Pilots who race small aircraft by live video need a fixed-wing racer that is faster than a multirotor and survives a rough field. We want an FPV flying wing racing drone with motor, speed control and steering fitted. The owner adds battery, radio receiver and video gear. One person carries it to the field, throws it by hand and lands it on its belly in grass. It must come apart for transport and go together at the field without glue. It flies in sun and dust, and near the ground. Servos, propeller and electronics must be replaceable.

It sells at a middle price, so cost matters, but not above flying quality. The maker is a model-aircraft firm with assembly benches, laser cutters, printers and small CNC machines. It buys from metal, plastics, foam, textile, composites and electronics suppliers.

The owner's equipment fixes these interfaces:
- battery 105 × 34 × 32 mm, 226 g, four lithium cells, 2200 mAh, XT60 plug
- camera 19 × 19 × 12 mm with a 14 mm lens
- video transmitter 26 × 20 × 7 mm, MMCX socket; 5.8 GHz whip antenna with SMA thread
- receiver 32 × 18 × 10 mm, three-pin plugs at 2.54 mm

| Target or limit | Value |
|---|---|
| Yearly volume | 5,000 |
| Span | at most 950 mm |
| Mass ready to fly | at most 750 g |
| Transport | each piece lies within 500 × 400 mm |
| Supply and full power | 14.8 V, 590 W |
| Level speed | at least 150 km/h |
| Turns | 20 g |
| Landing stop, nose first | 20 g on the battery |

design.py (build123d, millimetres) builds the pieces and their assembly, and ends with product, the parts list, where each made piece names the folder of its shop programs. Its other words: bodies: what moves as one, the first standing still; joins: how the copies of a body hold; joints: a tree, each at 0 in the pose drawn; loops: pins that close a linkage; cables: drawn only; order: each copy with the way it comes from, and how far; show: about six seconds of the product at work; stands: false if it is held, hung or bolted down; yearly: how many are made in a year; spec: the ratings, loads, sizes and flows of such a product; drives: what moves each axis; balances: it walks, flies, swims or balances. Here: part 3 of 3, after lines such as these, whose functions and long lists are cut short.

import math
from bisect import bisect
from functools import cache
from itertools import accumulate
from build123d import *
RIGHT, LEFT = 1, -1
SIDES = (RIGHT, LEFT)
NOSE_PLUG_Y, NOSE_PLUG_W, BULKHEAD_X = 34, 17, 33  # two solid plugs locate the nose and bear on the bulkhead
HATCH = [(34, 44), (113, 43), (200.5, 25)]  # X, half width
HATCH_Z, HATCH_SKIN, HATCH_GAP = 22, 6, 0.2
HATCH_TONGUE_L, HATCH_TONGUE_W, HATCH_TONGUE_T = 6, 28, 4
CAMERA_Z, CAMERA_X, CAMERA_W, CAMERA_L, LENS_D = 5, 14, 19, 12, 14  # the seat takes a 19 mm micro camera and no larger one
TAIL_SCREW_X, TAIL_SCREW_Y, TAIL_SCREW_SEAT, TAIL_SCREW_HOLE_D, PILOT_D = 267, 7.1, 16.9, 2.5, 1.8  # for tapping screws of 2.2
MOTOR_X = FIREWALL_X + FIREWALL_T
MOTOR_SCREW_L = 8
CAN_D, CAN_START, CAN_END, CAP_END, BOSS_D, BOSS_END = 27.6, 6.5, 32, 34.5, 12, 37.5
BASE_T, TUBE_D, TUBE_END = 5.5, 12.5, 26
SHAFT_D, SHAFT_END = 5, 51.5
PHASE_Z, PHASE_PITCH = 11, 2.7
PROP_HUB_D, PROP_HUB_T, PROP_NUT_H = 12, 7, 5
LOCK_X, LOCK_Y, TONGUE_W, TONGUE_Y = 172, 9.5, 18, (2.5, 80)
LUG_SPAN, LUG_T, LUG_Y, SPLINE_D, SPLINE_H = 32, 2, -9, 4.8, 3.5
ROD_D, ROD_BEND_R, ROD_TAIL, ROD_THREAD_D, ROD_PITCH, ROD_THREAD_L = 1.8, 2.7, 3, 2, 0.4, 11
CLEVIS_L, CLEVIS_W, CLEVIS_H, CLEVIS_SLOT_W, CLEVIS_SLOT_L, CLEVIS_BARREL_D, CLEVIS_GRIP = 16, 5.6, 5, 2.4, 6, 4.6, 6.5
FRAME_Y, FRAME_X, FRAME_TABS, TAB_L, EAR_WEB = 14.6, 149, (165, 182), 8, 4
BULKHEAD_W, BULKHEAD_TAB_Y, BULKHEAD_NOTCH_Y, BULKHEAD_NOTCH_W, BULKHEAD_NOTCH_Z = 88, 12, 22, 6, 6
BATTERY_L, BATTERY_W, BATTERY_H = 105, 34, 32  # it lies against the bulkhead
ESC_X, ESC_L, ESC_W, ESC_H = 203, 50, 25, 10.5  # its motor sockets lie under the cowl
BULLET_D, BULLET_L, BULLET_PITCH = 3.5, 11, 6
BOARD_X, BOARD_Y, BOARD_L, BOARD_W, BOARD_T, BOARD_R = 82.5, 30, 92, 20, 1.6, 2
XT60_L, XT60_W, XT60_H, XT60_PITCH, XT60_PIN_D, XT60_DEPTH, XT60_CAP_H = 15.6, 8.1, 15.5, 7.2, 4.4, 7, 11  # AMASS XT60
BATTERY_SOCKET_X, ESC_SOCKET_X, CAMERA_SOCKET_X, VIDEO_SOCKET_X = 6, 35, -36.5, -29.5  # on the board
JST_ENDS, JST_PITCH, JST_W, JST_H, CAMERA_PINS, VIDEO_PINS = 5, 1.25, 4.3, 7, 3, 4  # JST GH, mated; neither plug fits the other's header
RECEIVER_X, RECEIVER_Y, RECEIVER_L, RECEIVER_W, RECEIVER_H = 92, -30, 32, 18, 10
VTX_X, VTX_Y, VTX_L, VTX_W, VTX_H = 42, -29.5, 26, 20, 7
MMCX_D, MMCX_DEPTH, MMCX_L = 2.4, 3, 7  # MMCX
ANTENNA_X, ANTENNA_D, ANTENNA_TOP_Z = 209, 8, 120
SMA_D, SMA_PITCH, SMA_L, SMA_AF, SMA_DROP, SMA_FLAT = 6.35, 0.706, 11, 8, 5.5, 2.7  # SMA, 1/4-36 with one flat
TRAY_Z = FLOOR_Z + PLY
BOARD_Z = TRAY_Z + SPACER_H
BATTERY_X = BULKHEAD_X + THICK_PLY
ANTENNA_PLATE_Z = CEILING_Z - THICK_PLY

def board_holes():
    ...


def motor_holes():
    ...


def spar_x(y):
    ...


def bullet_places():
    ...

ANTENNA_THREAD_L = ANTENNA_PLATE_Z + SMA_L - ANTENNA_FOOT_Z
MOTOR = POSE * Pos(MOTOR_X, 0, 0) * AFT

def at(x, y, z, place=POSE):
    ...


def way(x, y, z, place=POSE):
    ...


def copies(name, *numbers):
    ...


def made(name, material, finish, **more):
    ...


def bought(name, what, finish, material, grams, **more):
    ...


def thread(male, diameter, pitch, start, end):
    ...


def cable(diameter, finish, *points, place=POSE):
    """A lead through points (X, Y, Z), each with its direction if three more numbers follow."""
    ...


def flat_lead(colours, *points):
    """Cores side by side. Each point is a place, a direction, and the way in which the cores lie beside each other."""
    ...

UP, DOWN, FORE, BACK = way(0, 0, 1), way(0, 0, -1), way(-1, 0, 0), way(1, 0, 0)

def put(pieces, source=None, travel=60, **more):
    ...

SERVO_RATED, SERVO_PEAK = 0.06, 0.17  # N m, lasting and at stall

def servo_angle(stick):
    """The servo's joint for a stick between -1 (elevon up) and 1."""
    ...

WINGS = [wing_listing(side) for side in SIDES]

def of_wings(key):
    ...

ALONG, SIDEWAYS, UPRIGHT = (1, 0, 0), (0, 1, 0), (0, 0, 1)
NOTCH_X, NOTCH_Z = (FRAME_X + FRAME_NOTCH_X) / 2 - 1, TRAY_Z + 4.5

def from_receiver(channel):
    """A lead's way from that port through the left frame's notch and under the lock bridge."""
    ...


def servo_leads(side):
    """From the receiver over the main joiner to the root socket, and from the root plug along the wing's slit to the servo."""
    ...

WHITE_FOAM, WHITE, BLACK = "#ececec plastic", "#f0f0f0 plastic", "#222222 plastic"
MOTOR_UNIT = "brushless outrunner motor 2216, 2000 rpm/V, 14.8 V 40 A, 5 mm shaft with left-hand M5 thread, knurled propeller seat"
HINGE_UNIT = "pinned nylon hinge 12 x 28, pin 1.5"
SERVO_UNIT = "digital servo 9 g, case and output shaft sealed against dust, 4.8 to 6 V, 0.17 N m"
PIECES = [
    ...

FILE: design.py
    *(made(f"{hand} servo cover", "ASA", WHITE) for hand in ("Right", "Left")),
    *(made(name, "plywood", "plywood") for name in ("Tray", "Frame", "Bulkhead", "Wing tongue", "Inner rib", "Outer rib", "Antenna plate")),
    made("Power board", "FR4", "green"),
    bought("Motor stator", MOTOR_UNIT, "black paint", "aluminium 6061-T6", 27, threads=[thread(False, 3, 0.5, (x, y, 0), (x, y, BASE_T)) for x, y in motor_holes()]),
    bought("Motor winding", MOTOR_UNIT, "copper", "copper", 13),
    bought("Motor bearing", MOTOR_UNIT, "stainless steel", "bearing steel 100Cr6", 1.2),
    # The shaft turns clockwise as seen from the nut, so its left-hand thread tightens if the propeller slips.
    bought("Motor rotor", MOTOR_UNIT, "black paint", "steel C45", 28, threads=[{**thread(True, SHAFT_D, 0.8, (0, 0, SHAFT_END), (0, 0, BOSS_END + PROP_HUB_T - 2)), "left": True}]),
    bought("Propeller nut", "flanged nylon-insert lock nut M5, left-hand, low", "black paint", "aluminium 7075-T6", 0.6, threads=[{**thread(False, SHAFT_D, 0.8, (0, 0, 0), (0, 0, PROP_NUT_H)), "left": True}]),
    bought("Servo case", SERVO_UNIT, BLACK, "ABS", 8.3),
    bought("Servo output", SERVO_UNIT, "brass", "brass C360", 0.5, threads=[thread(False, 2, 0.4, (0, SPLINE_H, 0), (0, SPLINE_H - 5, 0))]),
    bought("Servo arm", "splined servo arm, 21 teeth, 10 mm", WHITE, "PA6", 0.2),
    bought("Hinge fork", HINGE_UNIT, WHITE, "PA6", 0.2),
    bought("Hinge eye", HINGE_UNIT, WHITE, "PA6", 0.2),
    bought("Hinge pin", HINGE_UNIT, "stainless steel", "stainless steel 303", 0.17),
    bought("Clevis", "nylon clevis M2 x 16 for a 2 mm pin", WHITE, "PA6", 0.3, threads=[thread(False, ROD_THREAD_D, ROD_PITCH, (-CLEVIS_L, 0, 0), (-CLEVIS_SLOT_L, 0, 0))]),
    bought("Front joiner", "pultruded carbon tube 6 x 4 x 200, ground to 5.9", BLACK, "carbon fibre", 4.6),
    bought("Main joiner", "pultruded carbon tube 8 x 6 x 400, ground to 7.9", BLACK, "carbon fibre", 12.9),
    bought("Front socket", "wrapped carbon tube 7 x 6, cut to length", BLACK, "carbon fibre", 0.9),
    bought("Main socket", "wrapped carbon tube 9 x 8, cut to length", BLACK, "carbon fibre", 3.5),
    bought("Spar", "pultruded carbon tube 5 x 3, cut to length", BLACK, "carbon fibre", 7),
    bought("Elevon tube", "wrapped carbon tube 3 x 2, fibres at 45 degrees, cut to length", BLACK, "carbon fibre", 1.5),
    bought("Battery", "lithium polymer battery 4S 14.8 V 2200 mAh 30C", "#30343c plastic", "lithium polymer", 226),
    bought("Strap", "loop tape 20 x 100", "#b02020 plastic", "fabric", 1.3),
    bought("Strap closure", "hook tape 20 x 85", "#b02020 plastic", "fabric", 1.2),
    bought("Speed controller", "brushless speed controller 40 A (55 A for 10 s), 3 to 4 cells, with 5 V 3 A BEC, low-voltage and heat cut-off, and timed cut-back to 29 A", "#203a78 plastic", "FR4", 30),
    bought("Phase plug", "bullet plug 3.5 mm, 60 A, sleeved", "brass", "brass C360", 0.7),
    bought("Battery socket", "XT60 male board connector 60 A", "yellow plastic", "PA6", 3.3),
    bought("Battery plug", "XT60H female plug 60 A with sheath", "yellow plastic", "PA6", 4),
    bought("Controller socket", "XT60 female board connector 60 A", "yellow plastic", "PA6", 3.3),
    bought("Controller plug", "XT60 male plug 60 A with angled cap", "yellow plastic", "PA6", 4),
    bought("Camera connector", "JST GH connector, 3 pins, header and plug", WHITE, "PA6", 0.25),
    bought("Video connector", "JST GH connector, 4 pins, header and plug", WHITE, "PA6", 0.3),
    bought("Servo plug", "servo plug, 3 pins at 2.54 mm, keyed", BLACK, "PA6", 0.4),
    bought("Root socket", "servo socket, 3 pins at 2.54 mm, with keyed shroud", BLACK, "PA6", 0.7),
    bought("Receiver", "radio receiver 2.4 GHz, 4 channels, 5 V 50 mA, with failsafe and built-in aerial", "#404040 plastic", "ABS", 6),
    bought("Camera", "FPV micro camera 19 x 19, 5 to 12 V 1 W", BLACK, "ABS", 7),
    bought("Video transmitter", "video transmitter 5.8 GHz 200 mW, 7 to 24 V 2 W, MMCX socket", "aluminium", "aluminium 6061-T6", 7),
    bought("Antenna socket", "SMA bulkhead socket, angled", "brass", "brass C360", 3, threads=[thread(True, SMA_D, SMA_PITCH, (0, 0, SMA_L), (0, 0, 0.5))]),
    bought("Antenna plug", "MMCX plug for RG178", "brass", "brass C360", 0.5),
    bought("Antenna nut", "SMA nut 1/4-36", "brass", "brass C360", 0.4, threads=[thread(False, SMA_D, SMA_PITCH, (0, 0, 0), (0, 0, 2))]),
    bought("Antenna", "whip antenna 5.8 GHz, SMA", BLACK, "TPE", 7, threads=[thread(False, SMA_D, SMA_PITCH, (0, 0, 0), (0, 0, ANTENNA_THREAD_L))]),
    bought("Thumb screw", "thumb screw M3x6 with a high knurled nylon head, hexagon socket and locking patch", BLACK, "PA6", 1.7, threads=[thread(True, 3, 0.5, (0, 0, 0), (0, 0, -6))]),
    bought("Motor screw", "flanged button head screw ISO 7380-2 M3x8 with locking patch", "blackened steel", "bolt steel 23MnB4", 0.65, threads=[thread(True, 3, 0.5, (0, 0, 0), (0, 0, -MOTOR_SCREW_L))]),
    bought("Clevis pin", "headed pin 2 x 7.3 with a groove for an E-clip", "stainless steel", "stainless steel 303", 0.23),
    bought("Spacer", "nylon spacer 4 x 2.2 x 2", WHITE, "PA6", 0.02),
    *({name: {"bought": size}} for name, size in (
        *((name, "TAPPING 2.2x6.5") for name in ("Tail screw", "Mount screw", "Horn screw")),
        ("Board screw", "ISO7045 M2x8"), ("Board nut", "ISO4032 M2"), ("Arm screw", "ISO7045 M2x6"),
        ("Insert", "INSERT M3x4"), ("Magnet", "MAGNET 5x2"), ("Clevis nut", "ISO4032 M2"), ("Clevis clip", "DIN6799 1.5"))),
]

PLUG_TOP_Z = BOARD_Z + BOARD_T + XT60_H + XT60_CAP_H
PLUG_CAP_Z, ARCH_Z = PLUG_TOP_Z - 4, 26
JST_TOP_Z = BOARD_Z + BOARD_T + JST_H
LIFT_Y = 190  # the middle of a wing's lift
ESC_MID_Z = TRAY_Z + ESC_H / 2
CAMERA_CORES = ("red", "yellow", "black")  # pins 1 to 3 of the camera's header: 9 V, video, minus

VIDEO_CORES = ("yellow", "black", "red")  # pins 3 to 1 of the transmitter's header: video, minus, supply; pin 4 stays empty
BOARD_SCREWS = range(1, len(board_holes()) + 1)
POLES_AND_COLOURS = ((1, "red rubber"), (-1, "black rubber"))

product = {
    "name": "833, FPV racing flying wing",
    "yearly": 5000,
    "pieces": {name: entry for piece in PIECES for name, entry in piece.items()},
    "bodies": {"airframe": ["Belly shell-1"], "rotor": ["Motor rotor-1", "Propeller-1", "Propeller nut-1"], **WINGS[0]["bodies"], **WINGS[1]["bodies"]},
    # The foam is bonded with a contact adhesive for polypropylene, the plywood with epoxy. Board and arm screws are set with thread lock.
    "joins": [
        *([piece, "Belly shell-1", "glue"] for piece in ("Deck shell-1", "Skid-1", "Tail fairing-1", "Tray-1", *copies("Frame", 1, 2))),
        *([piece, "Deck shell-1", "glue"] for piece in ("Bulkhead-1", "Antenna plate-1", *copies("Magnet", 1, 2), *copies("Frame", 1, 2))),
        *([piece, "Hatch-1", "glue"] for piece in copies("Magnet", 3, 4)),
        *([piece, "Bulkhead-1", "glue"] for piece in copies("Magnet", 5, 6)),
        *([piece, "Nose-1", "glue"] for piece in ("Lens hood-1", *copies("Magnet", 7, 8))),
        *([f"Magnet-{n}", f"Magnet-{n + 2}", "magnet"] for n in (1, 2, 5, 6)),
        *([piece, "Tray-1", "glue"] for piece in ("Bulkhead-1", *copies("Frame", 1, 2), *copies("Board nut", *BOARD_SCREWS), *copies("Spacer", *BOARD_SCREWS))),
        *([piece, f"Frame-{n}", "glue"] for n in (1, 2) for piece in ("Lock bridge-1", "Antenna plate-1", "Tail fairing-1", f"Root socket-{n}")),
        ["Camera-1", "Nose-1", "glue"],  # a bead of hot-melt, which lets go for repair
        *([piece, "Tray-1", "glue"] for piece in ("Receiver-1", "Video transmitter-1", "Speed controller-1")),  # self-adhesive hook-and-loop pads
        *([piece, "Lock bridge-1", "press"] for piece in copies("Insert", 1, 2)),  # knurled and set hot
        *([piece, "Power board-1", "solder"] for piece in ("Battery socket-1", "Controller socket-1")),
        *([piece, "Power board-1", "solder"] for piece in ("Camera connector-1", "Video connector-1")),  # only the header is soldered; the plug latches into it
        # These plugs hold by sprung contacts and pull off by hand
        *([piece, "Receiver-1", "press"] for piece in copies("Servo plug", 3, 4, 5)),
        *([f"Servo plug-{n}", f"Root socket-{n}", "press"] for n in (1, 2)),
        *([piece, "Speed controller-1", "press"] for piece in copies("Phase plug", 1, 2, 3)),
        ["Battery plug-1", "Battery socket-1", "press"], ["Controller plug-1", "Controller socket-1", "press"], ["Antenna plug-1", "Video transmitter-1", "press"],
        ["Strap-1", "Battery-1", "tie"], ["Strap-1", "Tray-1", "tie"], ["Strap closure-1", "Strap-1", "tie"],  # drawn tight and closed by hook and loop
        *of_wings("joins"),
    ],
    "joints": [{"name": "propeller", "type": "hinge", "on": "airframe", "moves": "rotor", "at": at(0, 0, TUBE_END / 2, MOTOR), "axis": FORE}, *of_wings("joints")],
    "loops": of_wings("loops"),
    # 4.8 mN m for each ampere: 0.19 N m at 40 A. 29,600 rpm unloaded at 14.8 V; standing, about 25,000 rpm, 36 A and 15 N of thrust.
    # A full pack sags to 15.8 V and gives 40 A standing, for the seconds of a launch; at top speed the propeller unloads to about 27 A, within the rating.
    "drives": [{"joint": "propeller", "by": ["Motor stator-1", "Motor rotor-1"], "rated": 0.14, "peak": 0.19, "speed": 29600 * 6, "brake": False}, *of_wings("drives")],
    "balances": True,
    "stands": False,
    # Rails
    #   14.8 V, 66 A at most: battery, XT60, the power board's 60 A fuse, XT60, speed controller (40 A), on 14 AWG silicone wire.
    #   5 V, 3 A: the speed controller's regulator, by its signal lead to the receiver, and on to both servos (0.8 A each at stall).
    #   14.8 V filtered, behind a resettable 0.75 A fuse: power board to video transmitter (0.15 A). 9 V, 0.12 A: the board's step-down converter to the camera.
    # Loads
    #   Motor: three phase wires with bullet plugs from the speed controller, which senses the rotor from the windings and brakes it.
    #   Servos: each has its driver and potentiometer inside; receiver channels 1 and 2, by a flat lead and a plug that mates as the wing slides home.
    #   Camera: its video signal passes through the power board (three-pin header) to the transmitter (four-pin header), and by coaxial cable to the antenna.
    # Every lead of the pod is laid and plugged on the open cradle, before the bridge and the shells go on.
    # The pack has no protection of its own: the fuses guard it against a short, and the speed controller cuts the motor at low voltage.
    # Its balance lead, which only the charger uses, is not drawn
    # Stop: the receiver's failsafe and low throttle cut the motor; pulling the battery plug isolates everything.
    "cables": [
        *(cable(3.4, colour, (BATTERY_X + 6 - pole * 2, 8 + pole * 2, TRAY_Z + BATTERY_H, 0.3, 0.6, 1), (BATTERY_X + 18 - pole * 2, 23 + pole * 2, ARCH_Z - 1, 1, 0.7, 0.1),
                (BOARD_X + BATTERY_SOCKET_X - 12, BOARD_Y - 1 + pole * XT60_PITCH / 2, ARCH_Z, 1, 0.1, 0), (BOARD_X + BATTERY_SOCKET_X, BOARD_Y + pole * XT60_PITCH / 2, PLUG_TOP_Z, 0, 0, -1))
          for pole, colour in POLES_AND_COLOURS),
        *(cable(3.4, colour, (BOARD_X + ESC_SOCKET_X + XT60_W / 2, BOARD_Y + pole * XT60_PITCH / 2, PLUG_CAP_Z, 1, 0, 0), (139, BOARD_Y - 1 + pole * 2.5, -1 + pole),
                (NOTCH_X, FRAME_Y, NOTCH_Z + pole * 2, 1, -1.2, 0), (LOCK_X, 5 + pole * 1.5, NOTCH_Z + pole * 1.3, 1, 0, 0), (ESC_X, 5 + pole * 3, ESC_MID_Z, 1, 0, 0))
          for pole, colour in POLES_AND_COLOURS),
        # The fold in the motor's wires lets it be drawn 50 mm aft with its plugs in
        *(cable(2.2, "black rubber", (ESC_X + ESC_L + BULLET_L - 2, y, TRAY_Z + z, 1, 0, 0), (269, k * 4.5, -3.5, 0, 0, 1), (262, k * 3.5, 3, -1, 0, 0), (250, k * PHASE_PITCH, 1, -1, 0, 0),
                (243.3, k * PHASE_PITCH, 7.7, 0, 0, 1), (250, k * PHASE_PITCH, 14.4, 1, 0, 0), (TAIL_SCREW_X, k * PHASE_PITCH, PHASE_Z + 1.5, 1, 0, -0.1), (MOTOR_X, k * PHASE_PITCH, PHASE_Z, 1, 0, 0))
          for k, (y, z) in zip((-1, 0, 1), bullet_places())),
        *flat_lead(("black", "red", "white"), *from_receiver(2), ((ESC_X, -3, ESC_MID_Z), ALONG, UPRIGHT)),
        *servo_leads(RIGHT), *servo_leads(LEFT),
        *flat_lead(CAMERA_CORES, ((CAMERA_X + CAMERA_L, 3, CAMERA_Z), ALONG, UPRIGHT), ((BULKHEAD_X - 3, 12, 7), SIDEWAYS, UPRIGHT), ((BULKHEAD_X + 1.5, BULKHEAD_NOTCH_Y, 8.5), (1, 0.4, 0), UPRIGHT),
                   ((43, BOARD_Y - 3, 4), (1, 0.6, -1), (0, 0.8, 0.5)), ((BOARD_X + CAMERA_SOCKET_X, BOARD_Y, JST_TOP_Z), (0, 0, -1), SIDEWAYS)),
        *flat_lead(VIDEO_CORES, ((BOARD_X + VIDEO_SOCKET_X, BOARD_Y + JST_PITCH / 2, JST_TOP_Z), UPRIGHT, SIDEWAYS), ((48, BOARD_Y - 3, 9), (-1, -0.5, 0.8), (0, 0.8, 0.5)),
                   ((BULKHEAD_X + 1.5, BULKHEAD_NOTCH_Y, 13), (-1, -0.4, 0), UPRIGHT), *(((BULKHEAD_X - 3.5, side * 14, 13), (0, -1, 0), UPRIGHT) for side in SIDES),
                   ((BULKHEAD_X + 1.5, -BULKHEAD_NOTCH_Y, 13), (1, -0.4, 0), UPRIGHT), ((43, VTX_Y + 3, 6), (0.7, -0.5, -1), (0, -0.8, 0.4)), ((VTX_X + 2, VTX_Y, TRAY_Z + VTX_H), (0, 0, -1), (0, -1, 0))),
        cable(1.8, "black rubber", (VTX_X + VTX_L + MMCX_L, VTX_Y, TRAY_Z + VTX_H / 2, 1, 0, 0), (RECEIVER_X - 4, -34, -2, 1, -0.3, 1), (120, -38, 8, 1, 0, 0), (LOCK_X - 4, -31.5, 8, 1, 0.2, 0),
              (187, -23, 8, 0.7, 1, 0), (193, -8, 8, 0.2, 1, 0), (ANTENNA_X - 7, 0, ANTENNA_PLATE_Z - SMA_DROP, 1, 0, 0)),
    ],
    "order": [
        *of_wings("order"),
        {"group": "board", "steps": [put("Power board-1"), put(["Battery socket-1", "Controller socket-1", "Camera connector-1", "Video connector-1"], UP, 20)]},
        {"group": "bridge", "steps": [put("Lock bridge-1"), put(copies("Insert", 1, 2), UP, 10)]},
        {"group": "motor", "steps": [
            put(["Motor stator-1", "Motor winding-1", *copies("Motor bearing", 1, 2), "Motor rotor-1"]), put("Firewall-1", FORE, 15), put(copies("Motor screw", 1, 2, 3, 4), FORE, 15)]},
        {"group": "antenna socket", "steps": [put("Antenna plate-1"), put("Antenna socket-1", DOWN, 15), put("Antenna nut-1", UP, 15)]},
        {"group": "bulkhead", "steps": [put("Bulkhead-1"), put(copies("Magnet", 5, 6), FORE, 10)]},
        {"group": "cradle", "steps": [
            put("Tray-1"), put("Strap-1", DOWN, 40), put(copies("Board nut", *BOARD_SCREWS), DOWN, 10), put(copies("Spacer", *BOARD_SCREWS), UP, 10),
            put("@board", UP, 20), put(copies("Board screw", *BOARD_SCREWS), UP, 25), put(["Receiver-1", "Video transmitter-1"], UP, 20), put(copies("Frame", 1, 2), UP, 20), put("@bulkhead", UP, 20),
            put("Speed controller-1", UP, 40), put("Controller plug-1", UP, 30), put("Root socket-1", way(0, 1, 0), 15), put("Root socket-2", way(0, -1, 0), 15), put(copies("Servo plug", 3, 4, 5), BACK, 8),
            put("@bridge", UP, 25), put("@antenna socket", UP, 25), put("Antenna plug-1", BACK, 8), put(copies("Phase plug", 1, 2, 3), BACK, 10), put("@motor", BACK, 30),
            put(copies("Mount screw", 1, 2), way(0, 1, 0), 15), put(copies("Mount screw", 3, 4), way(0, -1, 0), 15)]},
        {"group": "deck", "steps": [put("Deck shell-1"), put(copies("Magnet", 1, 2), UP, 20)]},
        {"group": "nose", "steps": [put("Nose-1"), put("Lens hood-1", FORE, 20), put(copies("Magnet", 7, 8), BACK, 10), put("Camera-1", BACK, 35)]},
        {"group": "hatch", "steps": [put("Hatch-1"), put(copies("Magnet", 3, 4), DOWN, 10)]},
        put("Belly shell-1"),
        put(["Skid-1", "Tail fairing-1"], DOWN, 35),
        put("@cradle", UP, 50),
        put("@deck", UP, 50),
        put("Tail cowl-1", UP, 35),
        put(copies("Tail screw", 1, 2), UP, 20),
        put("@nose", FORE, 20),
        put("Antenna-1", UP, 20),
        put(["Front joiner-1", "Main joiner-1"], way(0, 1, 0), 260),
        put("@right wing", way(0, 1, 0), 210),
        put("@left wing", way(0, -1, 0), 210),
        put(copies("Thumb screw", 1, 2), UP, 45),
        put("Propeller-1", BACK, 25),
        put("Propeller nut-1", BACK, 15),
        put("Battery-1", path=[list(Vector(BACK) * 3), list(Vector(UP) * 60)]),
        put("Strap closure-1", UP, 45),
        put("Battery plug-1", UP, 45),
        put("@hatch", way(1, 0, 0.6), 40, turn={"at": at(HATCH[0][0], 0, HATCH_Z + HATCH_TONGUE_T + 6), "axis": way(0, -1, 0), "angle": 15}),
    ],
    "show": [
        {"move": {"propeller": 540, "right servo": servo_angle(0), "left servo": servo_angle(0)}, "seconds": 1, "steady": True},
        *({"move": {"propeller": 540 + 720 * (k + 1), "right servo": servo_angle(right), "left servo": servo_angle(left)}, "seconds": 1, "steady": True}
          for k, (right, left) in enumerate(((-1, -1), (1, 1), (-1, 1), (1, -1), (0, 0)))),
    ],
    "spec": {
        "size": [833, 420, None],
        "grams": 675,
        "volts": 14.8,
        "watts": 590,
        # The hinge moment of a 20 g turn at top speed against the servo's lasting torque, and a short snatch against its stall torque
        "work": [{"drive": f"{hand} servo", "by": "motor", "out": f"{hand} elevon", "travel": 40, "newtons": moment, "rated": torque}
                 for hand in ("right", "left") for moment, torque in ((75, 1000 * SERVO_RATED), (200, 1000 * SERVO_PEAK))],
        # Full thrust, a blade's knock on landing, the battery's plug, and the lift of a 20 g turn
        "loads": [{"on": "Motor stator-1", "newtons": 17, "way": FORE}, {"on": "Motor stator-1", "newtons": 40, "way": UP}, {"on": "Battery socket-1", "newtons": 50, "way": UP},
                  *({"on": f"Spar-{n}", "newtons": 65, "way": UP, "at": at(spar_x(LIFT_Y), side * LIFT_Y, 0)} for n, side in zip((1, 2), SIDES))],
    },
}
